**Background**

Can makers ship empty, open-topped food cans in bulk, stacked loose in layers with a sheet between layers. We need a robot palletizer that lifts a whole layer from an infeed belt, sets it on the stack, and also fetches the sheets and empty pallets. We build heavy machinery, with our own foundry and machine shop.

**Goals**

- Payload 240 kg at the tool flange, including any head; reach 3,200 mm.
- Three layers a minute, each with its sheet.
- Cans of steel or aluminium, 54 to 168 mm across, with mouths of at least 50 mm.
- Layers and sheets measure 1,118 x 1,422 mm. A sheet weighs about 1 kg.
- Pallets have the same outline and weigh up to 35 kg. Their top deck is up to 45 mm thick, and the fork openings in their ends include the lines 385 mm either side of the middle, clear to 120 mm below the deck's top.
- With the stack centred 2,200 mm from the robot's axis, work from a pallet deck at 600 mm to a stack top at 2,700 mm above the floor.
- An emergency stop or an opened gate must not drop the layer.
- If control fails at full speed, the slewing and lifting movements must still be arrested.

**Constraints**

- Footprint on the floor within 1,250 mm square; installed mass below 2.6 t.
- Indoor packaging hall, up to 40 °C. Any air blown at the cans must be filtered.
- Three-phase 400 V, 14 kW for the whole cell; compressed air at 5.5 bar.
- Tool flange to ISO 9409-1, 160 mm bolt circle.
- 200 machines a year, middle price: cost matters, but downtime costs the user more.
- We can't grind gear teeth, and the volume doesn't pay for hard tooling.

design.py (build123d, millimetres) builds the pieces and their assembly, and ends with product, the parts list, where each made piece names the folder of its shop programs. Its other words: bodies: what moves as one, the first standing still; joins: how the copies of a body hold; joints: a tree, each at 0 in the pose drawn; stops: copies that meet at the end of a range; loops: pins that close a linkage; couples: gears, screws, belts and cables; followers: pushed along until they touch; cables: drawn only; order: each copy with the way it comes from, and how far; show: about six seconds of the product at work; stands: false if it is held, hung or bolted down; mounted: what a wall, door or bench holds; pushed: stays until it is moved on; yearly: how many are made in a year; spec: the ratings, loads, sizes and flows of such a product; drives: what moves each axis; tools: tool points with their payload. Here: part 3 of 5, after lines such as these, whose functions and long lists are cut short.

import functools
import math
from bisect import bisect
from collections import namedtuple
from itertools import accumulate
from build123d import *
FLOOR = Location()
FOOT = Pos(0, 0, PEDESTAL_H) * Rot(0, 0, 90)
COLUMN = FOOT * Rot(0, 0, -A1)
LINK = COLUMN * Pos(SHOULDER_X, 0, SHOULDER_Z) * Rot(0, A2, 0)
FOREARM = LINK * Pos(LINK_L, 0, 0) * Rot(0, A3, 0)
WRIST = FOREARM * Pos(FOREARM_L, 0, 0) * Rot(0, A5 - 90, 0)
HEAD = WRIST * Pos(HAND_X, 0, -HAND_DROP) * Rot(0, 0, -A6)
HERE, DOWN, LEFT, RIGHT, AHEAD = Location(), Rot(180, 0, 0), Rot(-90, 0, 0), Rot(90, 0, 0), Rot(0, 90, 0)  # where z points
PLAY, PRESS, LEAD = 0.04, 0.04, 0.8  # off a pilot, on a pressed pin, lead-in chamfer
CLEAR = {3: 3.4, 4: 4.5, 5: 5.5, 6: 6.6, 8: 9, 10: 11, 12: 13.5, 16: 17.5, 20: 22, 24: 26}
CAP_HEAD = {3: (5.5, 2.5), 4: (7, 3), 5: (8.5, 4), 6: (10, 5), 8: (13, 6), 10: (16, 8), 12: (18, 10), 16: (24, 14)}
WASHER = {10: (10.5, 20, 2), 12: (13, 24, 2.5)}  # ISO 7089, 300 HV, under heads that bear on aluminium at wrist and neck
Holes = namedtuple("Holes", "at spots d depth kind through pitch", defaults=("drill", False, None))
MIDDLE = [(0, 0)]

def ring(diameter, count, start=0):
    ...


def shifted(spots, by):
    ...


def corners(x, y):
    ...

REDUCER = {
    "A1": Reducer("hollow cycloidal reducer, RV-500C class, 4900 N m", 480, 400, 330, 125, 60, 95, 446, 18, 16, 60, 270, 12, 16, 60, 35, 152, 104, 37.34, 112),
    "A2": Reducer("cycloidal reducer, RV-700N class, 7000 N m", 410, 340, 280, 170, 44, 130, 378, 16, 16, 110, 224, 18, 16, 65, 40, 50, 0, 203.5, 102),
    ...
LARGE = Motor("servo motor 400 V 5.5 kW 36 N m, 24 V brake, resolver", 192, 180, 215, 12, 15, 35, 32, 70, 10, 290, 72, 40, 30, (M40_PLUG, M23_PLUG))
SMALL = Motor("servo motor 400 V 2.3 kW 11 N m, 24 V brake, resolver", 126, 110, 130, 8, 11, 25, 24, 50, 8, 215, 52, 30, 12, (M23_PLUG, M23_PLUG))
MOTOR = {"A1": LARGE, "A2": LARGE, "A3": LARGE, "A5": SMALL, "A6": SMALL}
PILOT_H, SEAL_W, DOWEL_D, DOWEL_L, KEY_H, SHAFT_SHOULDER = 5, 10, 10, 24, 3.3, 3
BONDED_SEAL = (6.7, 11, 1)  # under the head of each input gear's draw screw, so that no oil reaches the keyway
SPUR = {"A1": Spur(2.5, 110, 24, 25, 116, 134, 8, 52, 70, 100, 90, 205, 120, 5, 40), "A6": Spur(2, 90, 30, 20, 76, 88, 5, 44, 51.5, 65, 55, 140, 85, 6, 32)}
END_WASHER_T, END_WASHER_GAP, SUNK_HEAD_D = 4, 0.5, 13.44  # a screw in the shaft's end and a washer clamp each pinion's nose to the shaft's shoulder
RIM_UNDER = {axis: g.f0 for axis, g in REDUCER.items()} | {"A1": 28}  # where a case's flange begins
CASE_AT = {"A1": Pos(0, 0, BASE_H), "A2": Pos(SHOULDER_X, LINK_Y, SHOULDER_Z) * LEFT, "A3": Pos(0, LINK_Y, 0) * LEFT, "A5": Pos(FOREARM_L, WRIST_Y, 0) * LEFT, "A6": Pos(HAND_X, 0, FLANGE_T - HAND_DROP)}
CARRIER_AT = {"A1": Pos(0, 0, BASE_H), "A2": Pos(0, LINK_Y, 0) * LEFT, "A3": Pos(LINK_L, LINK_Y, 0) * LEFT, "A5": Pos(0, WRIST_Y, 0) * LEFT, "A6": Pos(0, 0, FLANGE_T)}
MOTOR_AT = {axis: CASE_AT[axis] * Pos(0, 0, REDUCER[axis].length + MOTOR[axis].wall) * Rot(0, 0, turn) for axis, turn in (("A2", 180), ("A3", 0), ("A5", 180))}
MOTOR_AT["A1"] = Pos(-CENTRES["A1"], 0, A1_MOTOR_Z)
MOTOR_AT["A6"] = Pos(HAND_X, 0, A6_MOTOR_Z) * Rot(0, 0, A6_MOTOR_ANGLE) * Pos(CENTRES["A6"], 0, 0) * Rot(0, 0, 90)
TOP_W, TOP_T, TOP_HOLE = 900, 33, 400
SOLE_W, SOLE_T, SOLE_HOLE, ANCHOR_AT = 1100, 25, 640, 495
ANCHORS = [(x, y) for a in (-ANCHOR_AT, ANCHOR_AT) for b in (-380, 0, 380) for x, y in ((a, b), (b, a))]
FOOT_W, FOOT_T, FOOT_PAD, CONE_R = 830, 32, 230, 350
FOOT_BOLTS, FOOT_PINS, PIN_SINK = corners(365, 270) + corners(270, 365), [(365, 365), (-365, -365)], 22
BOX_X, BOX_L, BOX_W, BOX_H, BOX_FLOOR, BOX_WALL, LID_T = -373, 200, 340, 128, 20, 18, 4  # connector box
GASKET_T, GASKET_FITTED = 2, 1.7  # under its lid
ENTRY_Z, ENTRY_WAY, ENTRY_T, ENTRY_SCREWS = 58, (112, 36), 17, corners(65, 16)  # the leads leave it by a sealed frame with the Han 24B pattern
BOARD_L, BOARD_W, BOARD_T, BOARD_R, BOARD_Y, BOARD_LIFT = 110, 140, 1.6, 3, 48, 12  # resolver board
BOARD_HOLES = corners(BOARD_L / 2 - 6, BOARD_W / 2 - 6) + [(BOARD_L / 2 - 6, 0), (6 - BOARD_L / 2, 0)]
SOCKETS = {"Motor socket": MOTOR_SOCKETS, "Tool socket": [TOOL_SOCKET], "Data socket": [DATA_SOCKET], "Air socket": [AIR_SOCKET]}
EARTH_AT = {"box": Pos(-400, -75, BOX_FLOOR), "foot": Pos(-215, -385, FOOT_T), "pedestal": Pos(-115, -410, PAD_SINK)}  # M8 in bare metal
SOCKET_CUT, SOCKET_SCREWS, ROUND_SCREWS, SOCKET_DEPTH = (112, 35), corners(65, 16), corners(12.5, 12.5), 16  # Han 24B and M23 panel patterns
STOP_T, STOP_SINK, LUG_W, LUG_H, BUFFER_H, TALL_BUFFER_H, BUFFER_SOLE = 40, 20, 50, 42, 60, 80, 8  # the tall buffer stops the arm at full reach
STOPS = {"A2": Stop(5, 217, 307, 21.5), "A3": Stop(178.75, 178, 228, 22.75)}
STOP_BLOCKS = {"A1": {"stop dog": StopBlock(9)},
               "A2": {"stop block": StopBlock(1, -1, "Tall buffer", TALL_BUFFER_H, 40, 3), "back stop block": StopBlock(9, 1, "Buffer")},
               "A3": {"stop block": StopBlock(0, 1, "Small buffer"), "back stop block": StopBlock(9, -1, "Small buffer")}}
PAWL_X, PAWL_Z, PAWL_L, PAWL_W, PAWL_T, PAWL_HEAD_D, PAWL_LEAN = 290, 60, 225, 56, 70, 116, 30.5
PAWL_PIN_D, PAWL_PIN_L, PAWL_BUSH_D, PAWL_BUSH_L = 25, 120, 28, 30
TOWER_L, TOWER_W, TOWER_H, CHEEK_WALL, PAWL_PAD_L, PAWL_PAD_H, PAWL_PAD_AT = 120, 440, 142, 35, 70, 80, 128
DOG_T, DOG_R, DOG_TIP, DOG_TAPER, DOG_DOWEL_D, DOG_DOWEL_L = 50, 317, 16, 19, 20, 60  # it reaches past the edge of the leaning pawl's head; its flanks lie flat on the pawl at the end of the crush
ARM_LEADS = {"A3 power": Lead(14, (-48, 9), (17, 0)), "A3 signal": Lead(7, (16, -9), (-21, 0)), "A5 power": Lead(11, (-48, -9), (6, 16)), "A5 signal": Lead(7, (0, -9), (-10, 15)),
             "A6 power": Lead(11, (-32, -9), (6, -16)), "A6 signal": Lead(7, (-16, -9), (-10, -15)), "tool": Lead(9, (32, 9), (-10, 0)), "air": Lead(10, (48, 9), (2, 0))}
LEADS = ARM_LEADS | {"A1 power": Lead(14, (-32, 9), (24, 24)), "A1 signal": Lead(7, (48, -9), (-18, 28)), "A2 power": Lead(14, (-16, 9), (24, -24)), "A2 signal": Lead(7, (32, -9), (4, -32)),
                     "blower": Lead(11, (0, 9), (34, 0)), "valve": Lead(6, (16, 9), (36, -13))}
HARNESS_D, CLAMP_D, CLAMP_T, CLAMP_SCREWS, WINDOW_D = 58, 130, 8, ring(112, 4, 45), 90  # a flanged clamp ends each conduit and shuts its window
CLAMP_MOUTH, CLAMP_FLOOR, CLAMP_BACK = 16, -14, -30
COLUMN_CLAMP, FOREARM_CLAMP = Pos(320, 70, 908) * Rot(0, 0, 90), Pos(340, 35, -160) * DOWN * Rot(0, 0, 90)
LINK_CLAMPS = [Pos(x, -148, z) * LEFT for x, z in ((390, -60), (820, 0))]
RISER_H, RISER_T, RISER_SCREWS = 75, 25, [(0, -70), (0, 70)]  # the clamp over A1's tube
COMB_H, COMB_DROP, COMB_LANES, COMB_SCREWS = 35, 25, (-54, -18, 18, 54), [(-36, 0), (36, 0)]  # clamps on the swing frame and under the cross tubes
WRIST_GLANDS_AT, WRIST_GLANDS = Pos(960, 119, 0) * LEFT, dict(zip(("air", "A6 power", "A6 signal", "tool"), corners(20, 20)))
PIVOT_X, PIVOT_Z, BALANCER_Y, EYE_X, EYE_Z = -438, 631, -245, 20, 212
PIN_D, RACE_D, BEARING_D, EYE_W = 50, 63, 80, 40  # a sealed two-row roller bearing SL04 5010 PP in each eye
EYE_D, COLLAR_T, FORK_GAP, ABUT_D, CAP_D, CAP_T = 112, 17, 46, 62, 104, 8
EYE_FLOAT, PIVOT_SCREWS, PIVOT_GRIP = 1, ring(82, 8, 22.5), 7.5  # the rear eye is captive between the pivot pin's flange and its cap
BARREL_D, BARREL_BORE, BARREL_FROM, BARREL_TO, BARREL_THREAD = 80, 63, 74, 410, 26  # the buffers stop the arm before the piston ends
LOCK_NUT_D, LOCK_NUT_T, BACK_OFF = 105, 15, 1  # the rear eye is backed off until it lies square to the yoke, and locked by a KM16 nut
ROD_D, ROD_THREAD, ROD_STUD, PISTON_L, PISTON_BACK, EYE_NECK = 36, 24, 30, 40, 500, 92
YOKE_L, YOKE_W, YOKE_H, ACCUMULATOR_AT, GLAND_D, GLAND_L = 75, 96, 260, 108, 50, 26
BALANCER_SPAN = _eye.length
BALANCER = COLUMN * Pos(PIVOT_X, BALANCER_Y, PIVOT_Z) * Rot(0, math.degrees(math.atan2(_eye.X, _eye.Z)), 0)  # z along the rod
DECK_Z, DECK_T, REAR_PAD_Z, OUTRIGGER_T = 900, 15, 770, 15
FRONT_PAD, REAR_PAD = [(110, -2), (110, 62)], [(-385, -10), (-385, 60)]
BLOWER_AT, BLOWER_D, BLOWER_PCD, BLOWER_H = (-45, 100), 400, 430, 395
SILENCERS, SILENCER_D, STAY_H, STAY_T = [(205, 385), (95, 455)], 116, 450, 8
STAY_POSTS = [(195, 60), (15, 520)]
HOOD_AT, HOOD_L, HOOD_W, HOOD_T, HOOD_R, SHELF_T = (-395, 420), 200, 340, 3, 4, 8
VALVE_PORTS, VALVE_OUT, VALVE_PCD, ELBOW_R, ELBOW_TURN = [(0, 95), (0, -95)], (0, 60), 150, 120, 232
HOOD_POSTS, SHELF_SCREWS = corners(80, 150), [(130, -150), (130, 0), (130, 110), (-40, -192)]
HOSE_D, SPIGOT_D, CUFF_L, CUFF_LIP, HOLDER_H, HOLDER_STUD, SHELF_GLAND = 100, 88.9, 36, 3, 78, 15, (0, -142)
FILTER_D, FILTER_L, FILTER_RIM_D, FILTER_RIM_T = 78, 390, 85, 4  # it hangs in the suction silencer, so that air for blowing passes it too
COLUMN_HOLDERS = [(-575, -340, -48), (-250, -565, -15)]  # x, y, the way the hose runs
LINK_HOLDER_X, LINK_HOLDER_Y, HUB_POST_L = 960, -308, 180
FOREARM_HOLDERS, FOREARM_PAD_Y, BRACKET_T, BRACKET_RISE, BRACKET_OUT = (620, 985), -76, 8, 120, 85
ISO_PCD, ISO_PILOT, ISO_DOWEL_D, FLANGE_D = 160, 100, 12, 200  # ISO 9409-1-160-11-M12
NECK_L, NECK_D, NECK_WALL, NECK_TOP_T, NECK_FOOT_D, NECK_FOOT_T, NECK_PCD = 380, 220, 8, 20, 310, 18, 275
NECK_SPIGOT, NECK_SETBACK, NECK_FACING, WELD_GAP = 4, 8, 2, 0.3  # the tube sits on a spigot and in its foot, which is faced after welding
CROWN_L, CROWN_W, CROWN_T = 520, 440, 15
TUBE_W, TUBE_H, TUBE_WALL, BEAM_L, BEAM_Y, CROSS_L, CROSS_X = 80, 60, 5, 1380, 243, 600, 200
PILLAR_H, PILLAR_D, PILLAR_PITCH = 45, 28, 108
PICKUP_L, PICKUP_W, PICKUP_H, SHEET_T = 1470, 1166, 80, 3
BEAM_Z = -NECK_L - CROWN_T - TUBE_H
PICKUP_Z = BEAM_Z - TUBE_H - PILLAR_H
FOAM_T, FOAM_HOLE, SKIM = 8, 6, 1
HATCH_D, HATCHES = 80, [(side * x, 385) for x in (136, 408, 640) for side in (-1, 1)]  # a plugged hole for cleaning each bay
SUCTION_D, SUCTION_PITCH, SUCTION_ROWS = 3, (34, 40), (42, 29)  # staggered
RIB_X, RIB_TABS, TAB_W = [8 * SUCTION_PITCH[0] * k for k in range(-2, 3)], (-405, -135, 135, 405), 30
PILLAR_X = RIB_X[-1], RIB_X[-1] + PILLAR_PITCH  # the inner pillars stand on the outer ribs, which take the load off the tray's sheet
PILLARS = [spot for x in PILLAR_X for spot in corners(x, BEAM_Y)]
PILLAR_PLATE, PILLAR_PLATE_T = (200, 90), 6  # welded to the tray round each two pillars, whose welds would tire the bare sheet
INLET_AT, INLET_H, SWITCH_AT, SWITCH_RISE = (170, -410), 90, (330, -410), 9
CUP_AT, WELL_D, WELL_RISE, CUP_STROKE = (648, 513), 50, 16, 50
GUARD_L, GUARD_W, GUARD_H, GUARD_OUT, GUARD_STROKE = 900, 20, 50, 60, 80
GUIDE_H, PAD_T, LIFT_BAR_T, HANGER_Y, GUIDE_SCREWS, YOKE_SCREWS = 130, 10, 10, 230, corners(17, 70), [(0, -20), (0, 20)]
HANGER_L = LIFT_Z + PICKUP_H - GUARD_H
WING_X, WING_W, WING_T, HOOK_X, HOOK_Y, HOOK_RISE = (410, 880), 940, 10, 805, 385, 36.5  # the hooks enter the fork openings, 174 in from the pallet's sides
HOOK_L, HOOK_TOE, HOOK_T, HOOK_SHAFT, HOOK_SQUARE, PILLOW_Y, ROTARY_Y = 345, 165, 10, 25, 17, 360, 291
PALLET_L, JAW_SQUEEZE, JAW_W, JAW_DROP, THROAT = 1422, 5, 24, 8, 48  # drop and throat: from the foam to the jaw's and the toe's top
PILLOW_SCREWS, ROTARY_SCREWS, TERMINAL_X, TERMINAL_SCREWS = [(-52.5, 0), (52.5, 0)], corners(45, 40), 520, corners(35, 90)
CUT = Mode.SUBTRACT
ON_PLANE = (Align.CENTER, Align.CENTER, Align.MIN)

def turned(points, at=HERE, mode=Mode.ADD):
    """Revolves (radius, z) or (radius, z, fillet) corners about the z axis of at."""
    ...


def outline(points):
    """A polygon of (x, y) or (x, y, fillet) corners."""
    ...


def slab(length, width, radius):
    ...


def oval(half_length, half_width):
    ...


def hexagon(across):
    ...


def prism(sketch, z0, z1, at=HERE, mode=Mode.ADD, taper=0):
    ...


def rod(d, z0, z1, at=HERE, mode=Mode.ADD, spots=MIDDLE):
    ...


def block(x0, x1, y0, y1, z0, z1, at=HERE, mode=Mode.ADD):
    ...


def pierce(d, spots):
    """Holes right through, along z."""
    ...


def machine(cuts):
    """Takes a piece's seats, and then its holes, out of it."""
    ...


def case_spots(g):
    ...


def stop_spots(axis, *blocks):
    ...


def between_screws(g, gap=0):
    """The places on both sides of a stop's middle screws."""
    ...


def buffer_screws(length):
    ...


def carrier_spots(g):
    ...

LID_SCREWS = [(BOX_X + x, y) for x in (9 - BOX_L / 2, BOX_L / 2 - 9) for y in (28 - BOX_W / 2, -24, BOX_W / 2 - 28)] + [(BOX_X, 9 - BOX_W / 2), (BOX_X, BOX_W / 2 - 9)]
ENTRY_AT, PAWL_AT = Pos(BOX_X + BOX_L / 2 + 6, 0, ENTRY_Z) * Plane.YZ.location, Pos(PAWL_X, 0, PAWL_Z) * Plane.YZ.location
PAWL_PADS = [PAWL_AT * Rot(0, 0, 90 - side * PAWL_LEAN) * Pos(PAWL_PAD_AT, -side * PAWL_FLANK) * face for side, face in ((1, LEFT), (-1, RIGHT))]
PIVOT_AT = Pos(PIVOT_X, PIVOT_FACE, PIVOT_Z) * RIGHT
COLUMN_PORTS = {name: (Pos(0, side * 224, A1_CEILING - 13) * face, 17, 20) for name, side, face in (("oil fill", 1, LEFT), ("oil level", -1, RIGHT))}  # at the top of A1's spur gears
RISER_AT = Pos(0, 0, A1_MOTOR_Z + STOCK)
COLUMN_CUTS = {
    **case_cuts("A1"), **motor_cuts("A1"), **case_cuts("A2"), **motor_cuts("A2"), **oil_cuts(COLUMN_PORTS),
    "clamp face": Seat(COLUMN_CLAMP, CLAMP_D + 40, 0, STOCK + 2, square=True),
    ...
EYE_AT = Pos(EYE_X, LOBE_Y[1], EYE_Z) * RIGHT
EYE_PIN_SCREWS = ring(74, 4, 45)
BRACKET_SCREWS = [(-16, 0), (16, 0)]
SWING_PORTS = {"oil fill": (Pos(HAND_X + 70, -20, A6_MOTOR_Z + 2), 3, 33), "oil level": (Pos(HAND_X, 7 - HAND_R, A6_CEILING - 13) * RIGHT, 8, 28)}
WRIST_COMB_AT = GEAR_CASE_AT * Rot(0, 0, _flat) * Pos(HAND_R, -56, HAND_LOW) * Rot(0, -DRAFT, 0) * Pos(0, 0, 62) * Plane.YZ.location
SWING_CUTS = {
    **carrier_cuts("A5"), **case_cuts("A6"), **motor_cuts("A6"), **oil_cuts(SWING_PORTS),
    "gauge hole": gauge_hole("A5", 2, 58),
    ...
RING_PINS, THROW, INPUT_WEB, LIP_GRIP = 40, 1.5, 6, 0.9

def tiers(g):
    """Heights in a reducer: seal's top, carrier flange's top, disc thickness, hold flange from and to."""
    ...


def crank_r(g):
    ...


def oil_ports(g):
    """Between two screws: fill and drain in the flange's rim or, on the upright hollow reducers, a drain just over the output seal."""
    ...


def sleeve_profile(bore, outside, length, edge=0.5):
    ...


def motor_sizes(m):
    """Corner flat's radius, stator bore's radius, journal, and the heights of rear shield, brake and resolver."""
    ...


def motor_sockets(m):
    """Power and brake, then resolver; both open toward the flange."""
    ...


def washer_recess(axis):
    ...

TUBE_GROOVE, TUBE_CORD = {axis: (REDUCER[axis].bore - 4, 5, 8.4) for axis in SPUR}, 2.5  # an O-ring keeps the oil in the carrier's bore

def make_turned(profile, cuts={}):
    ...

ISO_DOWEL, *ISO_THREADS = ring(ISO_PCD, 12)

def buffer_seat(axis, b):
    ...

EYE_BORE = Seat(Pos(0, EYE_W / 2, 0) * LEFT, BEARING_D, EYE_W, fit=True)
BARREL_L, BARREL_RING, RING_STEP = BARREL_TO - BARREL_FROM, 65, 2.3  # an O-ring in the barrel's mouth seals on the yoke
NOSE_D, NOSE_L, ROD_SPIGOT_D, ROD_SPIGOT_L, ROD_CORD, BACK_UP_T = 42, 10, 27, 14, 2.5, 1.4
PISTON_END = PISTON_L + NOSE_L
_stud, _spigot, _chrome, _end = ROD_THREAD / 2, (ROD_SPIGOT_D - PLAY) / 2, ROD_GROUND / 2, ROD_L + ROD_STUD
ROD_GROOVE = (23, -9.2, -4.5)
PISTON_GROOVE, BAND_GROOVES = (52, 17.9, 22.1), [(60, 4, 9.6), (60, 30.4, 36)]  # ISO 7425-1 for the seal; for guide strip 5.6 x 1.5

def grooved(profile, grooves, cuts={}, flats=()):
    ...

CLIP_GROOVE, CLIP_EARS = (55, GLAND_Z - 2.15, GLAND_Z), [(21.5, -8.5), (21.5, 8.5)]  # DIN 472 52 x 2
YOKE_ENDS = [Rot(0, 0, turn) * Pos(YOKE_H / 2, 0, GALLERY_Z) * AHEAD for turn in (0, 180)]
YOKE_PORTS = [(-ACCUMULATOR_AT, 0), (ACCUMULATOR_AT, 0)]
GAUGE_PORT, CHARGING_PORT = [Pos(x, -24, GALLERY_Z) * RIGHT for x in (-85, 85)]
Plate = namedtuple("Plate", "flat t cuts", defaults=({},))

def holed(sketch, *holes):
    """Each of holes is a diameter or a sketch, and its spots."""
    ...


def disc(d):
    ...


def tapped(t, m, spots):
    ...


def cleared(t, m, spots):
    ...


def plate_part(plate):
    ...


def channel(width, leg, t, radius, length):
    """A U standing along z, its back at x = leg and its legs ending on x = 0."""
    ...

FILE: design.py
def make_resolver_board():
    return plate_part(Plate(holed(slab(BOARD_L, BOARD_W, BOARD_R), (4.3, BOARD_HOLES)), BOARD_T))


def make_board_spacer():
    with BuildPart() as part:
        prism(hexagon(7), 0, BOARD_LIFT)
        rod(4, -8, 0)
        rod(4, 3, BOARD_LIFT, mode=CUT)
    return part.part


# ---- Blower set

BLOWER_FEET = ring(BLOWER_PCD, 3)
DECK_SPACER = sleeve_profile(CLEAR[12], 40, DECK_Z - REAR_PAD_Z - OUTRIGGER_T, 1)
POST = sleeve_profile(0, 25, STAY_H)
POST_THREADS = {"top": Holes(Pos(0, 0, STAY_H), MIDDLE, 10, 25, "tap"), "bottom": Holes(DOWN, MIDDLE, 10, 25, "tap")}
HOLDER_POST = [(0, -22), (6.5, -22), (8, -20.5), (8, 0), (19, 0), (20, 1), (20, HUB_POST_L - 1), (19, HUB_POST_L), (0, HUB_POST_L)]
HOLDER_POST_RELIEF, HOLDER_POST_THREAD = (13, -4, 0), Holes(Pos(0, 0, HUB_POST_L), MIDDLE, 12, 18, "tap")


def blower_deck():
    edge = [(135, -28, 20), (228, 40, 30), (285, 420, 70), (120, 548, 60), (-290, 555, 20), (-290, 252, 10), (-460, 252, 15), (-460, 190, 20), (-412, 120, 30), (-412, -36, 20), (-358, -36, 20), (-358, 110, 40), (-250, 110, 40), (-175, -118, 30)]
    threads = shifted(BLOWER_FEET, BLOWER_AT) + shifted(SHELF_SCREWS, HOOD_AT)
    return Plate(holed(outline(edge), (230, [BLOWER_AT]), (150, [(-130, 430), (140, 370)])), DECK_T,
                 {"threads": tapped(DECK_T, 10, threads), "pad holes": cleared(DECK_T, 12, FRONT_PAD + REAR_PAD), "post holes": cleared(DECK_T, 10, STAY_POSTS)})


def outrigger():
    edge = [(-358, 88, 20), (-415, 88, 20), (-440, -60, 60), (-625, -355, 40), (-250, -615, 35), (-205, -550, 30), (-520, -332, 50), (-358, -50, 60)]
    return Plate(outline(edge), OUTRIGGER_T, {"threads": tapped(OUTRIGGER_T, 12, [h[:2] for h in COLUMN_HOLDERS]), "pad holes": cleared(OUTRIGGER_T, 12, REAR_PAD)})

def stay_plate():
    edge = [(160, 25, 10), (228, 25, 10), (228, 270, 30), (285, 340, 20), (285, 420, 20), (100, 545, 20), (-12, 545, 10), (-12, 440, 20), (160, 290, 40)]
    return Plate(holed(outline(edge), (CLEAR[10], STAY_POSTS), (SPIGOT_D + 2.1, SILENCERS)), STAY_T)


def valve_shelf():
    edge = [(-125, -212, 10), (155, -212, 10), (155, 150, 20), (110, 330, 10), (-125, 330, 10)]
    return Plate(holed(outline(edge), (CLEAR[10], HOOD_POSTS + SHELF_SCREWS), (CLEAR[8], shifted(ring(VALVE_PCD, 4, ELBOW_TURN + 45), VALVE_OUT)), (80, [VALVE_OUT]), (slab(130, 70, 15), [(0, 255)]),
                       (slab(130, 10, 4), [(0, y) for y in range(-120, -40, 22)])), SHELF_T, {"gland thread": tapped(SHELF_T, 12, [SHELF_GLAND])._replace(pitch=1.5)})


def hood_lid():
    return Plate(holed(slab(HOOD_L + 16, HOOD_W + 16, 10), (CLEAR[10], HOOD_POSTS), (SPIGOT_D + 2.1, VALVE_PORTS)), STAY_T)


def make_blower_deck():
    return plate_part(blower_deck())


def make_outrigger():
    return plate_part(outrigger())


def make_stay_plate():
    return plate_part(stay_plate())


def make_valve_shelf():
    return plate_part(valve_shelf())


def make_hood_lid():
    return plate_part(hood_lid())


def make_hood_wall():
    return channel(HOOD_W, HOOD_L / 2, HOOD_T, HOOD_R, STAY_H)


def make_deck_spacer():
    return make_turned(DECK_SPACER)


@functools.cache
def make_post():
    return make_turned(POST, POST_THREADS)


def make_holder_post():
    return grooved(HOLDER_POST, [HOLDER_POST_RELIEF], {"thread": HOLDER_POST_THREAD})


def make_blower_casing():
    """Side channel with its ribs, three feet, and two ducts to the upright silencers."""
    r, ports = BLOWER_D / 2, shifted(SILENCERS, (-BLOWER_AT[0], -BLOWER_AT[1]))
    with BuildPart() as part:
        turned([(0, 20), (r - 8, 20, 30), (r - 8, 66), (r, 66), (r, 84), (r - 8, 84), (r - 8, 135, 34), (128, 135, 12), (116, 120), (0, 120)])
        rod(20, 62, 88, spots=ring(BLOWER_D - 4, 12, 15))
        for turn in (0, 120, 240):
            block(150, r + 32, -20, 20, 0, 15, Rot(0, 0, turn))
            block(150, 180, -20, 20, 15, 40, Rot(0, 0, turn))
        for x, y in ports:
            duct = Rot(0, 0, math.degrees(math.atan2(y, x))) * Pos(0, 0, 75) * AHEAD
            rod(66, 165, math.hypot(x, y), duct)
            turned([(0, 24), (SILENCER_D / 2, 24, 20), (SILENCER_D / 2, STAY_H - 1, 8), (SPIGOT_D / 2, STAY_H - 1), (SPIGOT_D / 2, STAY_H + 50), (0, STAY_H + 50)], Pos(x, y))
            rod(80, 36, STAY_H + 50, Pos(x, y), CUT)
            rod(50, 160, math.hypot(x, y), duct, CUT)
        rod(SILENCER_D - 8, 50, STAY_H - 12, Pos(*ports[0]), CUT)
        rod(FILTER_RIM_D + 0.2, STAY_H + 50 - FILTER_RIM_T, STAY_H + 50, Pos(*ports[0]), CUT)
        turned([(0, 62), (126, 62), (126, 32, 12), (r - 18, 32, 24), (r - 18, 122, 26), (126, 122, 12), (126, 88), (15, 88), (15, 120), (0, 120)], mode=CUT)
        rod(CLEAR[10], 0, 15, mode=CUT, spots=BLOWER_FEET)
    return part.part


def make_inlet_filter():
    """A pleated cartridge, shut below; the hose's cuff holds its rim down. The pleats are drawn as one wall"""
    r, rim = FILTER_D / 2, FILTER_RIM_D / 2
    with BuildPart() as part:
        turned([(r - 11, 0), (rim, 0), (rim, -FILTER_RIM_T), (r, -FILTER_RIM_T), (r, -FILTER_L), (0, -FILTER_L), (0, 3 - FILTER_L), (r - 11, 3 - FILTER_L)])
    return part.part


def make_blower_motor():
    """Finned motor with its fan cowl and terminal box; the impeller hangs on its shaft."""
    with BuildPart() as part:
        turned([(0, 66), (160, 66), (160, 84), (14, 84), (14, 120), (114, 120), (114, 140), (96, 146), (96, 310), (112, 310), (112, BLOWER_H, 24), (80, BLOWER_H), (80, BLOWER_H - 5), (0, BLOWER_H - 5)])
        with Locations((0, 0, 150)):
            with PolarLocations(102, 24):
                Box(18, 5, 160, align=ON_PLANE)
        for d in (40, 80, 120):  # rings of the fan guard
            turned([(d / 2, BLOWER_H - 5), (d / 2 + 8, BLOWER_H - 5), (d / 2 + 8, BLOWER_H), (d / 2, BLOWER_H)])
        block(-150, -90, -45, 45, 190, 280, Rot(0, 0, -45))
    return part.part


def make_reversing_valve():
    """Joins the head's hose to the blower's suction or pressure side; the other side breathes through the hood."""
    with BuildPart() as part:
        rod(VALVE_PCD + 22, 0, 18, Pos(*VALVE_OUT))
        rod(96, 18, 200, Pos(*VALVE_OUT))
        prism(slab(126, 300, 30), 200, 400)
        rod(SPIGOT_D, 400, STAY_H + 50, spots=VALVE_PORTS)
        rod(70, 110, 200, Pos(0, -80))  # 24 V actuator
        rod(60, 30, 95, Pos(*VALVE_OUT, 110) * LEFT)  # relief valve
        prism(slab(110, 284, 24), 210, 390, mode=CUT)
        rod(80, 390, STAY_H + 50, mode=CUT, spots=VALVE_PORTS)
        rod(80, 0, 210, Pos(*VALVE_OUT), CUT)
        rod(8, 0, 18, Pos(*VALVE_OUT), CUT, ring(VALVE_PCD, 4, ELBOW_TURN + 45))
    return part.part


ELBOW_END = Pos(ELBOW_R + 40, 0, -ELBOW_R - 10) * AHEAD


def make_hose_elbow():
    with BuildPart() as part:
        wall = holed(disc(SPIGOT_D), (80, MIDDLE))
        prism(holed(disc(VALVE_PCD + 22), (80, MIDDLE), (CLEAR[8], ring(VALVE_PCD, 4, 45))), -10, 0)
        revolve(Pos(0, 0, -10) * wall, Axis((ELBOW_R, 0, -10), (0, -1, 0)), 90)
        prism(wall, -40, 0, ELBOW_END)
    return part.part


@functools.cache
def make_hose_holder():
    """A hinged ring on an M12 stud; the hose slides through it along x. Its swivel is drawn fixed"""
    r = HOSE_D / 2 + 3
    with BuildPart() as part:
        rod(12, -HOLDER_STUD, 0)
        prism(hexagon(27), 0, HOLDER_H - r - 4)
        turned([(r, -20, 6), (r + 12, -20, 3), (r + 12, 20, 3), (r, 20, 6)], Pos(0, 0, HOLDER_H) * AHEAD)
        rod(18, -14, 14, Pos(0, 0, HOLDER_H) * AHEAD, spots=[(0, r + 15), (0, -r - 15)])
    return part.part


@functools.cache
def make_hose_cuff():
    """A hose's end, with its worm-drive clip; z = 0 at the spigot's mouth."""
    r = HOSE_D / 2
    with BuildPart() as part:
        turned([(SPIGOT_D / 2, 0), (SPIGOT_D / 2, -CUFF_L), (r, -CUFF_L), (r, -26), (r + 1, -26), (r + 1, -14), (r, -14), (r, CUFF_LIP), (39, CUFF_LIP), (39, 0)])
        rod(10, -12, 12, Pos(0, r + 4, -20) * AHEAD)
    return part.part


BRACKET_W, BRACKET_R, BRACKET_HEEL, BRACKET_TIP = 60, 12, 20, BRACKET_OUT + 25
BRACKET_THREAD = Holes(Pos(0, BRACKET_RISE, BRACKET_OUT) * LEFT, MIDDLE, 12, BRACKET_T, "tap", True)


def make_holder_bracket():
    t, top, tip = BRACKET_T, BRACKET_RISE, BRACKET_TIP
    with BuildPart() as part:
        prism(outline([(-BRACKET_HEEL, 0), (top, 0, BRACKET_R + t), (top, tip), (top - t, tip), (top - t, t, BRACKET_R), (-BRACKET_HEEL, t)]), -BRACKET_W / 2, BRACKET_W / 2, Plane.YZ.location)
        pierce(CLEAR[8], BRACKET_SCREWS)
        machine({"thread": BRACKET_THREAD})
    return part.part


# ---- Head: neck and frame

_r, _pilot, _spigot, _shoulder = NECK_D / 2 + 10, ISO_PILOT / 2 - PLAY, (NECK_D - WELD_GAP) / 2 - NECK_WALL, NECK_SPIGOT - NECK_TOP_T
NECK_TOP = [(32, -NECK_TOP_T), (_spigot - 1, -NECK_TOP_T), (_spigot, 1 - NECK_TOP_T), (_spigot, _shoulder), (_r - 1, _shoulder), (_r, _shoulder + 1), (_r, -1), (_r - 1, 0), (_pilot, 0), (_pilot, 5), (_pilot - 1, 6), (31, 6), (30, 5), (30, 2 - NECK_TOP_T)]
SLIP = 0.03  # over a dowel's size, where it has to come apart
NECK_TOP_CUTS = {"bolt holes": Holes(HERE, ISO_THREADS, CLEAR[12], NECK_TOP_T, through=True), "dowel": Holes(HERE, [ISO_DOWEL], ISO_DOWEL_D + SLIP, NECK_TOP_T, "ream", True)}
NECK_TUBE_L = NECK_L + _shoulder - NECK_SETBACK
NECK_SCREWS, NECK_DOWELS = ring(NECK_PCD, 8, 22.5), ring(NECK_PCD, 2)
BEAM_HOLES = Holes(Pos(0, 0, TUBE_H / 2), [(side * x, 0) for x in PILLAR_X for side in (-1, 1)], CLEAR[10], TUBE_H, through=True)
SLEEVE_D, SLEEVE_WALL, SLEEVE_L = 20, 4, TUBE_H - TUBE_WALL  # these stand in the beams and take the screws' squeeze
BEAM_CUTS = {"holes": BEAM_HOLES, "sleeve holes": BEAM_HOLES._replace(d=SLEEVE_D + 0.5, depth=TUBE_WALL + 2)}
COMB_THREADS = Holes(Pos(0, 0, -TUBE_H / 2) * DOWN, COMB_SCREWS, 5, TUBE_WALL, "tap", True)


def make_neck_top():
    return make_turned(NECK_TOP, NECK_TOP_CUTS)


def make_neck_tube():
    return plate_part(Plate(holed(disc(NECK_D), (NECK_D - 2 * NECK_WALL, MIDDLE)), NECK_TUBE_L))


def neck_foot():
    return Plate(holed(disc(NECK_FOOT_D), (NECK_D + WELD_GAP, MIDDLE)), NECK_FOOT_T,
                 {"holes": cleared(NECK_FOOT_T, 10, NECK_SCREWS), "dowels": Holes(DOWN, NECK_DOWELS, DOWEL_D + SLIP, NECK_FOOT_T, "ream", True)})


def crown_plate():
    return Plate(holed(slab(CROWN_L, CROWN_W, 20), (150, MIDDLE)), CROWN_T, {"threads": tapped(CROWN_T, 10, NECK_SCREWS), "dowels": Holes(Pos(0, 0, CROWN_T), NECK_DOWELS, DOWEL_D, CROWN_T, "ream", True)})


def make_neck_foot():
    return plate_part(neck_foot())


def make_crown_plate():
    return plate_part(crown_plate())


def frame_tube(length, cuts):
    with BuildPart() as part:
        Box(length, TUBE_W, TUBE_H)
        Box(length, TUBE_W - 2 * TUBE_WALL, TUBE_H - 2 * TUBE_WALL, mode=CUT)
        machine(cuts)
    return part.part


def make_cross_tube():
    return frame_tube(CROSS_L, {"threads": COMB_THREADS})


def make_beam():
    return frame_tube(BEAM_L, BEAM_CUTS)


def make_beam_sleeve():
    return plate_part(Plate(holed(disc(SLEEVE_D), (SLEEVE_D - 2 * SLEEVE_WALL, MIDDLE)), SLEEVE_L))


# ---- Head: pickup box

TRAY_R, TRAY_EAR, TRAY_H, RIB_H = 3, 2.5, PICKUP_H - SHEET_T, PICKUP_H - 2 * SHEET_T
TRAY_HOLES = [(PILLAR_D + WELD_GAP, [*PILLARS, SWITCH_AT]), (WELL_D + WELD_GAP, corners(*CUP_AT)), (78, [INLET_AT]), (HATCH_D, HATCHES)]
_r = PILLAR_D / 2
PILLAR, SWITCH_BOSS = ([(0, -SHEET_T), (_r - 0.5, -SHEET_T), (_r, 0.5 - SHEET_T), (_r, seat), (_r + 2, seat), (_r + 2, top - 0.5), (_r + 1.5, top), (0, top)] for seat, top in ((PILLAR_PLATE_T, PILLAR_H), (0, SWITCH_RISE)))
PILLAR_THREAD = Holes(Pos(0, 0, PILLAR_H), MIDDLE, 10, 24, "tap")
SWITCH_THREAD = Holes(Pos(0, 0, SWITCH_RISE), MIDDLE, 10, SWITCH_RISE + SHEET_T, "tap", True, 1)
WELL_L, WELL_TOP = PICKUP_H + WELL_RISE, 14
CUP_WELL = [(21, 0), (WELL_D / 2 - 0.5, 0), (WELL_D / 2, 0.5), (WELL_D / 2, PICKUP_H), (WELL_D / 2 + 2, PICKUP_H), (WELL_D / 2 + 2, WELL_L - 1), (WELL_D / 2 + 1, WELL_L), (11, WELL_L), (11, WELL_L - WELL_TOP), (21, WELL_L - WELL_TOP)]
INLET_WALL = 5.5
WELL_PORTS = Holes(Pos(WELL_D / 2, 0, PICKUP_H / 2) * AHEAD, [(-13, 0), (13, 0)], 18, WELL_D, through=True)  # the box sucks through these, so that cans under a well hang too


def make_pickup_tray():
    """A sheet with its four edges folded down; the corners are welded shut."""
    edge = TRAY_R + SHEET_T
    with BuildPart() as part:
        block(edge - PICKUP_L / 2, PICKUP_L / 2 - edge, edge - PICKUP_W / 2, PICKUP_W / 2 - edge, -SHEET_T, 0)
        fold = outline([(-2 * edge, 0), (0, 0, edge), (0, -TRAY_H), (-SHEET_T, -TRAY_H), (-SHEET_T, -SHEET_T, TRAY_R), (-2 * edge, -SHEET_T)])
        for turn, reach, length in ((0, PICKUP_L, PICKUP_W), (90, PICKUP_W, PICKUP_L), (180, PICKUP_L, PICKUP_W), (270, PICKUP_W, PICKUP_L)):
            prism(fold, edge - length / 2, length / 2 - edge, Rot(0, 0, turn) * Pos(reach / 2, 0, 0) * RIGHT)
            end = length / 2 - edge + TRAY_EAR
            block(reach / 2 - SHEET_T, reach / 2, -end, end, -TRAY_H, -edge, Rot(0, 0, turn))
        for d, spots in TRAY_HOLES:
            pierce(d, spots)
    return part.part


def perforated(blank, d):
    (nx, ny), (dx, dy) = SUCTION_ROWS, SUCTION_PITCH
    grid = [((i - (nx - 1) / 2) * dx, (j - (ny - 1 - i % 2) / 2) * dy) for i in range(nx) for j in range(ny - i % 2)]
    grid = [(x, y) for x, y in grid if math.dist((abs(x), abs(y)), CUP_AT) > WELL_D / 2 + 5]
    with BuildSketch(mode=Mode.PRIVATE) as flat:
        add(blank)
        add([Face(Wire.make_circle(d / 2, Plane((x, y, 0)))) for x, y in grid], mode=CUT)
    return flat.sketch


def suction_plate():
    blank = holed(slab(PICKUP_L + 6, PICKUP_W + 6, 5), (WELL_D + WELD_GAP, corners(*CUP_AT)), (slab(SHEET_T + 0.4, TAB_W + 0.6, 0.3), [(x, y) for x in RIB_X for y in RIB_TABS]))
    return Plate(perforated(blank, SUCTION_D), SHEET_T)


def suction_foam():
    return Plate(perforated(holed(slab(PICKUP_L, PICKUP_W, 5), (2 * CUP_WELL[0][0], corners(*CUP_AT))), FOAM_HOLE), FOAM_T)


def pickup_rib():
    """Its tabs are welded into the suction plate and ground flush"""
    a, b = PICKUP_W / 2 - 10, RIB_H / 2
    tabs = [(y + side * TAB_W / 2, -b - drop) for y in RIB_TABS for side, drop in ((-1, 0), (-1, SHEET_T), (1, SHEET_T), (1, 0))]
    return Plate(holed(outline([(-a, -b, 3), *tabs, (a, -b, 3), (a, b, 3), (-a, b, 3)]), (slab(100, 44, 20), [(135 * (k - 3.5), 0) for k in range(8)])), SHEET_T)


def cylinder_pad():
    return Plate(slab(60, 170, 5), PAD_T, {"threads": tapped(PAD_T, 6, GUIDE_SCREWS)})


def pillar_plate():
    return Plate(holed(slab(*PILLAR_PLATE, 20), (PILLAR_D + WELD_GAP, [(-PILLAR_PITCH / 2, 0), (PILLAR_PITCH / 2, 0)])), PILLAR_PLATE_T)


def make_suction_plate():
    return plate_part(suction_plate())


def make_suction_foam():
    return plate_part(suction_foam())


def make_hatch_plug():
    r = HATCH_D / 2
    with BuildPart() as part:
        turned([(0, 3), (r + 6, 3, 2), (r + 6, 0), (r, 0), (r, -SHEET_T), (r + 0.8, -SHEET_T), (r - 1, -SHEET_T - 5), (r - 4, -SHEET_T - 5), (r - 4, 0), (0, 0)])
    return part.part


@functools.cache
def make_pickup_rib():
    return plate_part(pickup_rib())


def make_cylinder_pad():
    return plate_part(cylinder_pad())


def make_pillar_plate():
    return plate_part(pillar_plate())


def make_pillar():
    return make_turned(PILLAR, {"thread": PILLAR_THREAD})


def make_cup_well():
    return make_turned(CUP_WELL, {"ports": WELL_PORTS})


def make_switch_boss():
    return make_turned(SWITCH_BOSS, {"thread": SWITCH_THREAD})


def make_inlet_spigot():
    return plate_part(Plate(holed(disc(SPIGOT_D), (SPIGOT_D - 2 * INLET_WALL, MIDDLE)), INLET_H))


def make_vacuum_switch():
    with BuildPart() as part:
        turned([(0, -10), (5, -10), (5, 0), (8, 0), (8, 12), (14, 12), (14, 50, 3), (6, 50), (6, 62), (0, 62)])
    return part.part


CUP_CYLINDER_L = 120


def make_cup_cylinder():
    with BuildPart() as part:
        turned([(4.03, -WELL_TOP), (11, -WELL_TOP), (11, 0), (14, 0), (14, 22), (11, 24), (11, CUP_CYLINDER_L - 24), (14, CUP_CYLINDER_L - 22), (14, CUP_CYLINDER_L), (0, CUP_CYLINDER_L),
                (0, CUP_STROKE + 40), (10.03, CUP_STROKE + 40), (10.03, 30), (4.03, 30)])
    return part.part


def make_cup_rod():
    with BuildPart() as part:
        turned([(0, -62), (4, -62), (4, CUP_STROKE + 30), (10, CUP_STROKE + 30), (10, CUP_STROKE + 40), (0, CUP_STROKE + 40)])
    return part.part


def make_suction_cup():
    with BuildPart() as part:
        turned([(1.5, -62), (4, -62), (4, -52), (8, -52), (8, -68), (17, -74), (10, -81), (18, -92), (16, -92), (7, -81), (13, -74), (1.5, -69)])
    return part.part


# ---- Head: guard bars, which drop round the layer

HANGER = [(0, -16), (4, -16), (5, -15), (5, 0), (7.5, 0), (8, 0.5), (8, HANGER_L - 0.5), (7.5, HANGER_L), (0, HANGER_L)]
HANGER_RELIEF, HANGER_THREAD = (7.7, -3, 0), Holes(Pos(0, 0, HANGER_L), MIDDLE, 8, 18, "tap")
HANGERS = [(GUARD_OUT, -HANGER_Y), (GUARD_OUT, HANGER_Y)]
GUARD_THREADS = Holes(Pos(-GUARD_OUT, 0, GUARD_H / 2), HANGERS, 10, 20, "tap")
GUIDE_RODS = [(0, -40), (0, 0), (0, 40)]
GUIDE_SIDE_HOLES = [(y, z) for y in (-34, 34) for z in (35, 70, 105)]  # for mounting it on its side


def make_guide_cylinder():
    with BuildPart() as part:
        prism(slab(52, 160, 4), 0, 11)
        prism(slab(48, 112, 5), 11, GUIDE_H)
        for y in (-24, 18):  # switch slots
            block(20, 24, y, y + 6, 20, GUIDE_H, mode=CUT)
        rod(6, 17, 24, Plane.YZ.location, CUT, GUIDE_SIDE_HOLES)
        rod(16.06, 8, GUIDE_H, mode=CUT, spots=GUIDE_RODS)
        rod(32.06, GUIDE_H - 40 - GUARD_STROKE, GUIDE_H - 28, mode=CUT)
        pierce(CLEAR[6], GUIDE_SCREWS)
    return part.part


def make_guide_yoke():
    with BuildPart() as part:
        prism(slab(44, 110, 4), -14, 0)
        rod(16, -GUARD_STROKE - 54, -14, spots=GUIDE_RODS)
        rod(32, -GUARD_STROKE - 54, -GUARD_STROKE - 42)
        pierce(8, YOKE_SCREWS)
    return part.part


def lift_bar():
    half = [(GUARD_OUT + 16, HANGER_Y + 18, 8), (GUARD_OUT - 24, HANGER_Y + 18, 8), (GUARD_OUT - 30, 110, 30), (-25, 58, 10)]
    return Plate(holed(outline(half + [(x, -y, r) for x, y, r in half[::-1]]), (18, [(GUARD_OUT - 7, y) for y in range(-180, 181, 60)])), LIFT_BAR_T,
                 {"holes": cleared(LIFT_BAR_T, 8, HANGERS + YOKE_SCREWS)})


@functools.cache
def make_lift_bar():
    return plate_part(lift_bar())


@functools.cache
def make_hanger():
    return grooved(HANGER, [HANGER_RELIEF], {"thread": HANGER_THREAD})


def make_guard_bar():
    with BuildPart() as part:
        Box(GUARD_W, GUARD_L, GUARD_H)
        machine({"threads": GUARD_THREADS})
    return part.part


# ---- Head: pallet hooks, which swing down from the wings

SHAFT_END = HOOK_Y + HOOK_T - 0.5
SHAFT_THREADS = {f"end {k + 1}": Holes(turn * Pos(0, 0, SHAFT_END), MIDDLE, 8, 22, "tap") for k, turn in enumerate((LEFT, RIGHT))}
KEY_W, KEY_L, KEY_SEAT = 8, 50, 4  # DIN 6885 8 x 7


def wing_plate():
    half = [(WING_X[0], 300, 15), (WING_X[0] + 130, WING_W / 2, 15), (WING_X[1], WING_W / 2, 10),
            (WING_X[1], HOOK_Y + HOOK_T + 4, 3), (HOOK_X - 34, HOOK_Y + HOOK_T + 4, 5), (HOOK_X - 34, HOOK_Y - 4, 5), (WING_X[1], HOOK_Y - 4, 3)]  # a slot for each hook
    flat = holed(outline(half + [(x, -y, r) for x, y, r in half[::-1]]), (slab(76, 190, 10), [(PICKUP_L / 2 - 45, 0)]), (22, shifted(HANGERS, (PICKUP_L / 2 - 45, 0))), (70, [(640, -370), (640, 370)]), (CLEAR[10], [spot for spot in PILLARS if spot[0] > 0]))
    return Plate(flat, WING_T, {"pillow threads": tapped(WING_T, 10, [spot for y in (-PILLOW_Y, PILLOW_Y) for spot in shifted(PILLOW_SCREWS, (HOOK_X, y))]),
                                "small threads": tapped(WING_T, 6, shifted(ROTARY_SCREWS, (HOOK_X, ROTARY_Y)) + shifted(TERMINAL_SCREWS, (TERMINAL_X, 0)))})


def pallet_hook():
    foam, jaw = BEAM_Z + WING_T + HOOK_RISE - PICKUP_Z + PICKUP_H + FOAM_T, HOOK_X - PALLET_L / 2 + JAW_SQUEEZE
    notch, toe = foam - FOAM_T + GUARD_STROKE + 4, foam + THROAT
    edge = [(-24, -24, 20), (24, -24, 20), (18, notch, 12), (jaw - JAW_W, notch, 5), (jaw - JAW_W, foam + JAW_DROP, 6), (jaw, foam + JAW_DROP, 3), (jaw, toe, 2),
            (HOOK_TOE, toe, 3), (HOOK_TOE, toe + 10, 4), (jaw + 8, toe + 27, 20), (jaw - 16, HOOK_L, 20), (-18, HOOK_L, 25)]
    return Plate(holed(outline(edge), (slab(HOOK_SQUARE + 0.3, HOOK_SQUARE + 0.3, 0.3), MIDDLE)), HOOK_T)


def make_wing_plate():
    return plate_part(wing_plate())


def make_pallet_hook():
    return plate_part(pallet_hook())


def make_hook_shaft():
    with BuildPart() as part:
        rod(HOOK_SHAFT, -HOOK_Y, HOOK_Y, LEFT)
        Box(HOOK_SQUARE, 2 * SHAFT_END, HOOK_SQUARE)
        with BuildSketch(Plane((0, ROTARY_Y, HOOK_SHAFT / 2 - KEY_SEAT))):
            SlotOverall(KEY_L, KEY_W, rotation=90)
        extrude(amount=KEY_SEAT, mode=CUT)
        machine(SHAFT_THREADS)
    return part.part


def make_key():
    with BuildPart() as part:
        with BuildSketch():
            SlotOverall(KEY_L - 0.2, KEY_W - 0.02, rotation=90)
        extrude(amount=7)
    return part.part


def make_pillow_block():
    with BuildPart() as part:
        prism(slab(140, 38, 8), -HOOK_RISE, 15 - HOOK_RISE)
        rod(70, -15, 15, LEFT)
        rod(34.06, -15, 15, LEFT, CUT)
        rod(44.06, -8.05, 8.05, LEFT, CUT)
        pierce(CLEAR[10], PILLOW_SCREWS)
    return part.part


def make_pillow_ring():
    with BuildPart() as part:
        rod(34, -15, HOOK_Y - PILLOW_Y - 0.5, LEFT)
        rod(44, -8, 8, LEFT)
        rod(HOOK_SHAFT + 0.02, -15, 30, LEFT, CUT)
        rod(6, 0, 20, Pos(0, 20, 0), CUT)
    return part.part


RACK_X, RACK_TOP = 30, 150


def make_rotary_actuator():
    with BuildPart() as part:
        prism(slab(124, 96, 4), -HOOK_RISE, 10 - HOOK_RISE)
        prism(slab(122, 64, 6), 10 - HOOK_RISE, 40)
        rod(58, 40, RACK_TOP, spots=[(-RACK_X, 0), (RACK_X, 0)])  # rack cylinders
        rod(40.06, -32, 32, LEFT, CUT)
        rod(52.06, -15.05, 15.05, LEFT, CUT)
        pierce(CLEAR[6], ROTARY_SCREWS)
    return part.part


def make_rotary_pinion():
    with BuildPart() as part:
        rod(40, -34, 34, LEFT)
        rod(52, -15, 15, LEFT)
        rod(HOOK_SHAFT + 0.04, -34, 34, LEFT, CUT)
        block(-KEY_W / 2, KEY_W / 2, -34, 34, 0, HOOK_SHAFT / 2 + KEY_H, mode=CUT)
    return part.part


TERMINAL_PORTS, TERMINAL_H = [(x, y) for y in range(-60, 61, 30) for x in (12, 32)], 70


def make_valve_terminal():
    with BuildPart() as part:
        prism(slab(90, 200, 4), 0, 10)
        prism(slab(90, 160, 4), 10, 36)
        for y in range(-60, 61, 30):
            block(-42, 44, y - 13, y + 13, 36, TERMINAL_H - 10)
        rod(12, TERMINAL_H - 10, TERMINAL_H, spots=TERMINAL_PORTS)
        pierce(CLEAR[6], TERMINAL_SCREWS)
    return part.part


# ---------------------------------------------------------------- standard parts


def shank(d, length):
    turned([(0, 0), (0, -length), (d / 2 - 0.5, -length), (d / 2, 0.5 - length), (d / 2, 0)])


@functools.cache
def make_screw(d, length):
    head, key = CAP_HEAD[d]
    with BuildPart() as part:
        shank(d, length)
        turned([(0, 0), (head / 2, 0), (head / 2, 0.9 * d), (head / 2 - 0.09 * d, d), (0, d)])
        prism(hexagon(key), 0.45 * d, d, mode=CUT)
    return part.part


@functools.cache
def make_hex_bolt(d, length, across, head):
    with BuildPart() as part:
        shank(d, length)
        prism(hexagon(across), 0, head)
    return part.part


def make_thin_nut():
    return plate_part(Plate(holed(hexagon(18), (12, MIDDLE)), 6))


def make_cable_gland(m, across, bore):
    with BuildPart() as part:
        turned([(0, -8), (m / 2, -8), (m / 2, 5.5), (m / 2 + 2.4, 5.5), (m / 2 + 2.4, m + 5), (m / 2, m + 10), (0, m + 10)])
        prism(hexagon(across), 0, 3.5)
        pierce(bore, MIDDLE)
    return part.part


LUG_END = (12, 0, 24)


def make_earth_lug():
    with BuildPart() as part:
        prism(Pos(3, 0) * slab(22, 16, 7), 0, 2)
        rod(8, 0, LUG_END[2], spots=[LUG_END[:2]])
        pierce(8.4, MIDDLE)
    return part.part


def grip(leads):
    """A hole for each lead, in its lane."""
    for lead in leads.values():
        pierce(lead.d, [(-lead.lane[1], lead.lane[0])])


def make_harness_clamp():
    """Two halves, closed round the harness on the bench: the socket holds the conduit by its ribs, and a rubber insert behind it grips each lead. Drawn in one"""
    r, barrel = HARNESS_D / 2, WINDOW_D / 2 - 1
    with BuildPart() as part:
        turned([(0, CLAMP_BACK), (barrel, CLAMP_BACK, 3), (barrel, 0), (CLAMP_D / 2, 0), (CLAMP_D / 2, CLAMP_T, 2), (r + 12, CLAMP_T), (r + 12, CLAMP_MOUTH, 3), (r, CLAMP_MOUTH, 8), (r, CLAMP_FLOOR), (0, CLAMP_FLOOR)])
        pierce(CLEAR[6], CLAMP_SCREWS)
        grip(ARM_LEADS)
    return part.part


def make_riser_clamp():
    """A split bridge with a rubber insert, which takes A1's twist off the plugs. Drawn in one"""
    with BuildPart() as part:
        prism(oval(48, 82), RISER_H - RISER_T, RISER_H)
        rod(22, 0, RISER_H, spots=RISER_SCREWS)
        pierce(CLEAR[8], RISER_SCREWS)
        grip(LEADS)
    return part.part


WRIST_LEADS = dict(zip(("A6 signal", "A6 power", "tool", "air"), COMB_LANES))


def make_cable_comb(*leads):
    with BuildPart() as part:
        prism(slab(132, 16, 3), -COMB_H, 0)
        for name, x in zip(leads, COMB_LANES):
            rod(LEADS[name].d, -8, 8, RIGHT, CUT, [(x, -COMB_DROP)])
        pierce(CLEAR[5], COMB_SCREWS)
    return part.part


def make_sunk_screw(d, length):
    with BuildPart() as part:
        shank(d, length)
        turned([(0, 0), (SUNK_HEAD_D / 2, 0), (d / 2, (d - SUNK_HEAD_D) / 2), (0, (d - SUNK_HEAD_D) / 2)])
        prism(hexagon(4), -2.2, 0, mode=CUT)
    return part.part


def make_set_screw(d, length):
    with BuildPart() as part:
        shank(d, length)
        prism(hexagon(d / 2), -0.4 * length, 0, mode=CUT)
    return part.part


# ---------------------------------------------------------------- where each copy goes

Copy = namedtuple("Copy", "piece body station place")
LAYOUT = []
FRAME = {"base": FOOT, "column": COLUMN, "link arm": LINK, "forearm": FOREARM, "swing frame": WRIST, "head": HEAD}
CASE_ON = {"A1": "column", "A2": "column", "A3": "forearm", "A5": "forearm", "A6": "swing frame"}
CARRIER_ON = {"A1": "base", "A2": "link arm", "A3": "link arm", "A5": "swing frame", "A6": "head"}
SIZE = {LARGE: "Large", SMALL: "Small"}


def fit(body, station, origin, pieces):
    """Notes the places of pieces on a body, from origin."""
    for piece, places in pieces.items():
        LAYOUT.extend(Copy(piece, body, station, origin * place) for place in (places if isinstance(places, list) else [places]))


def on(spots, z, way=HERE):
    return [Pos(x, y, z) * way for x, y in spots]


def up(z):
    return Pos(0, 0, z)


def washered(screw, m, places):
    return {f"Washer M{m}": places, screw: [place * up(WASHER[m][2]) for place in places]}


def each(piece, shape):
    return [copy.place * shape for copy in LAYOUT if copy.piece == piece]

def lay_out_joint(axis):
    g, m, size = REDUCER[axis], MOTOR[axis], SIZE[MOTOR[axis]]
    seal, flange, disc_t, hold, _ = tiers(g)
    holder, case, motor = CASE_ON[axis], FRAME[CASE_ON[axis]] * CASE_AT[axis], FRAME[CASE_ON[axis]] * MOTOR_AT[axis]
    fit(holder, axis, case, {f"{axis} reducer case": HERE, f"{axis} main bearing": [up(seal), up(hold)], f"{axis} output seal": up(8), f"{axis} O-ring": up(g.f1 + 8),
                             f"{axis} case screw": on([spot for spot in case_spots(g) if spot not in stop_spots(axis)], g.f0, DOWN), "Oil plug": oil_ports(g)})
    fit(holder, f"{axis} case", case, {"Diamond dowel": Pos(-g.case_pcd / 2, 0, g.f1 + DOWEL_L / 2) * DOWN})
    carrier = FRAME[CARRIER_ON[axis]] * CARRIER_AT[axis]
    fit(CARRIER_ON[axis], axis, carrier, {f"{axis} carrier": HERE, f"{axis} cycloid disc": [Pos(THROW, 0, flange + 1), Pos(-THROW, 0, flange + 2 * disc_t + 2) * DOWN],
                                          f"{axis} crank": on(ring(2 * crank_r(g), 3), 0)})
    seats = on(carrier_spots(g), -g.hub, DOWN)
    fit(CARRIER_ON[axis], axis, carrier, washered("A5 hub screw", g.out_m, seats) if axis == "A5" else {f"{axis} hub screw": seats})
    fit(CARRIER_ON[axis], f"{axis} hub", carrier, {"Diamond dowel": Pos(g.out_pcd / 2, 0, -DOWEL_L / 2)})
    _, _, _, rear, brake, resolver = motor_sizes(m)
    fit(holder, axis, motor, {f"{size} motor housing": HERE, f"{size} motor cap": HERE, f"{size} motor stator": HERE, f"{size} motor bearing": [up(4), up(rear)], f"{size} motor brake": up(brake),
                              f"{size} motor resolver": up(resolver + 2), f"{size} motor screw": on(ring(m.pcd, 4, 45), m.flange)})
    for plug, socket in zip(m.plugs, motor_sockets(m)):
        fit(holder, axis, motor, {plug.piece: socket})
    fit(f"{axis} rotor", axis, motor, {f"{size} motor rotor": HERE})
    if axis in SPUR:
        s = SPUR[axis]
        pinion = motor * up(-SHAFT_SHOULDER - s.length)
        fit(f"{axis} rotor", axis, pinion, {f"{axis} pinion": HERE})
        fit(f"{axis} rotor", axis, pinion * up(washer_recess(axis).depth - END_WASHER_T) * DOWN, {f"{axis} end washer": HERE, "Pinion screw": HERE})
        meshed = case * Rot(0, 0, 180 / s.wheel if axis == "A1" else 0)
        fit(f"{axis} wheel", axis, meshed, {f"{axis} input gear": HERE, f"{axis} spur wheel": up(g.length + s.gap), f"{axis} wheel screw": on(ring(s.pcd, 6), g.length + s.gap + s.width)})
        fit(CARRIER_ON[axis], axis, carrier, {f"{axis} cable tube": HERE, f"{axis} tube O-ring": up(sum(TUBE_GROOVE[axis][1:]) / 2), f"{axis} centre bearing": up(hold + 3)})
        fit(holder, f"{axis} chamber", FRAME[holder], {"Oil plug": [at for at, _, _ in (COLUMN_PORTS if axis == "A1" else SWING_PORTS).values()]})
        fit(holder, axis, FRAME[holder], {f"{axis} tube seal": (COLUMN_CUTS if axis == "A1" else SWING_CUTS)["tube seal seat"].at * up(-SEAL_W)})
    else:
        fit(f"{axis} rotor", axis, motor, {f"{axis} input gear": up(-g.length - m.wall), "Bonded seal": up(-m.reach - INPUT_WEB) * DOWN, "Screw M6x20": up(-m.reach - INPUT_WEB - BONDED_SEAL[2]) * DOWN})
        fit(holder, axis, motor, {f"{size} input seal": up(-PILOT_H) * DOWN})
    for which, b in STOP_BLOCKS.get(axis, {}).items():
        stop = case * Rot(0, 0, 360 / g.case_n * b.gap) * up(RIM_UNDER[axis] - (STOP_T if b.buffer else DOG_T))
        fit(holder, axis, stop, {f"{axis} {which}": HERE, f"{axis} stop screw": on(stop_spots(axis, b._replace(gap=0)), STOP_SINK, DOWN)})
        if b.buffer:
            lug = STOPS[axis]
            fit(holder, f"{axis} {which}", stop * buffer_seat(axis, b), {b.buffer: HERE, "Screw M6x20": on(buffer_screws(lug.outer - lug.inner), BUFFER_SOLE)})
        else:
            fit(holder, axis, stop, {"Dog dowel": on(between_screws(g), DOG_T - DOG_DOWEL_L / 2)})


fit("base", "", FLOOR, {"Pedestal sole": HERE, "Pedestal wall": [Rot(0, 0, turn) * up(SOLE_T) for turn in (90, 270)], "Anchor bolt": on(ANCHORS, SOLE_T)})
fit("base", "", FOOT, {"Pedestal top": up(-TOP_T), "Foot pin": Pos(*FOOT_PINS[0], -PIN_SINK), "Diamond pin": Pos(*FOOT_PINS[1], -PIN_SINK) * Rot(0, 0, 45), "Base": HERE,
                       "Foot washer": on(FOOT_BOLTS, FOOT_T), "Foot bolt": on(FOOT_BOLTS, FOOT_T + 4)})
BOARD_AT, LID_AT = Pos(BOX_X, BOARD_Y, BOX_FLOOR + BOARD_LIFT) * Rot(0, 0, 180), Pos(BOX_X, 0, BOX_H + GASKET_FITTED + LID_T)
fit("base", "board", FOOT * BOARD_AT, {"Board spacer": on(BOARD_HOLES, -BOARD_LIFT), "Resolver board": HERE, "Screw M4x8": on(BOARD_HOLES, BOARD_T)})
fit("base", "lid", FOOT, {"Lid gasket": Pos(BOX_X, 0, BOX_H), "Box lid": LID_AT * up(-LID_T), "Screw M6x16": on(LID_SCREWS, LID_AT.position.Z)})
for (_name, _spots), _screws in zip(SOCKETS.items(), (SOCKET_SCREWS, SOCKET_SCREWS, ROUND_SCREWS, ROUND_SCREWS)):
    for _spot in _spots:
        fit("base", "lid", FOOT * LID_AT * Pos(*_spot), {_name: HERE, "Screw M4x8": on(_screws, 4)})
fit("base", "entry", FOOT * ENTRY_AT, {"Entry frame": HERE, "Screw M5x25": on(ENTRY_SCREWS, ENTRY_T)})
fit("base", "pawl", FOOT * PAWL_AT, {"Pawl pin": up(-PAWL_PIN_L / 2)})
fit("A1 pawl", "pawl", FOOT * PAWL_AT * Rot(0, 0, -PAWL_LEAN) * up(-PAWL_T / 2), {"A1 stop pawl": HERE, "Pawl bush": [HERE, up(PAWL_T) * DOWN]})
for _pad in PAWL_PADS:
    fit("base", "pawl", FOOT * _pad, {"Pawl pad": HERE, "Screw M6x20": on(buffer_screws(PAWL_PAD_L), BUFFER_SOLE)})
for _name, _at in EARTH_AT.items():
    fit("base", _name, FOOT * _at, {"Earth lug": HERE, "Screw M8x12": up(2)})
fit("column", "", COLUMN * RISER_AT, {"Riser clamp": HERE, "Screw M8x90": on(RISER_SCREWS, RISER_H)})
for _body, _clamp in zip(("column", "link arm", "link arm", "forearm"), (COLUMN_CLAMP, *LINK_CLAMPS, FOREARM_CLAMP)):
    fit(_body, _body, FRAME[_body] * _clamp, {"Harness clamp": HERE, "Screw M6x20": on(CLAMP_SCREWS, CLAMP_T)})
fit("forearm", "", FOREARM * WRIST_GLANDS_AT, {"Wrist gland": on(WRIST_GLANDS.values(), 0)})
fit("swing frame", "wrist", WRIST * WRIST_COMB_AT, {"Wrist comb": DOWN, "Screw M5x45": on(COMB_SCREWS, COMB_H)})
for _body in ("column", "link arm", "forearm", "swing frame"):
    fit(_body, "", FRAME[_body], {_body.capitalize(): HERE})
for _axis in REDUCER:
    lay_out_joint(_axis)

YOKE_AT, ROD_AT = BALANCER * up(BARREL_TO - BARREL_THREAD), BALANCER * up(BALANCER_SPAN)
fit("column", "pivot", COLUMN * PIVOT_AT, {"Pivot pin": HERE, "Screw M8x20": on(PIVOT_SCREWS, PIVOT_GRIP), "Eye bearing inner ring": up(COLLAR_T), "Pin cap": up(COLLAR_T + EYE_W), "Screw M12x30": up(COLLAR_T + EYE_W + CAP_T)})
fit("link arm", "eye", LINK, {"Eye pin": EYE_AT * DOWN, "Eye bearing inner ring": Pos(EYE_X, BALANCER_Y + EYE_W / 2, EYE_Z) * RIGHT, "Screw M8x20": [EYE_AT * at for at in on(EYE_PIN_SCREWS, CAP_T)],
                              "Eye shim": [Pos(EYE_X, BALANCER_Y, EYE_Z) * side * up(EYE_W / 2) for side in (LEFT, RIGHT)]})
fit("balancer barrel", "pivot", BALANCER, {"Rear eye": HERE, "Eye bearing outer ring": EYE_BORE.at * up(-EYE_W), "Barrel": up(BARREL_FROM), "Lock nut": up(BARREL_FROM + BARREL_THREAD + LOCK_NUT_T) * DOWN,
                                           "Barrel O-ring": up(BARREL_TO - RING_STEP / 2)})
fit("balancer barrel", "yoke", YOKE_AT, {"Yoke": HERE, "Rod gland": up(YOKE_L - 5) * DOWN, "Accumulator": on(YOKE_PORTS, 0, DOWN), "Burst plug": YOKE_ENDS[0], "Oil plug": YOKE_ENDS[1],
                                         "Gland circlip": up(CLIP_GROOVE[2]) * DOWN, "Pressure gauge": GAUGE_PORT, "Charging valve": CHARGING_PORT})
fit("balancer rod", "eye", ROD_AT, {"Rod eye": DOWN, "Eye bearing outer ring": DOWN * EYE_BORE.at * up(-EYE_W), "Piston": up(-PISTON_BACK),
                                    "Piston seal": up(PISTON_GROOVE[1] - PISTON_BACK), "Guide band": [up(z - PISTON_BACK) for _, z, _ in BAND_GROOVES]})
fit("balancer rod", "eye", ROD_AT * up(PISTON_END - PISTON_BACK), {"Piston rod": HERE, "Back-up ring": up(ROD_GROOVE[1]), "Rod O-ring": up((ROD_GROOVE[1] + BACK_UP_T + ROD_GROOVE[2]) / 2)})
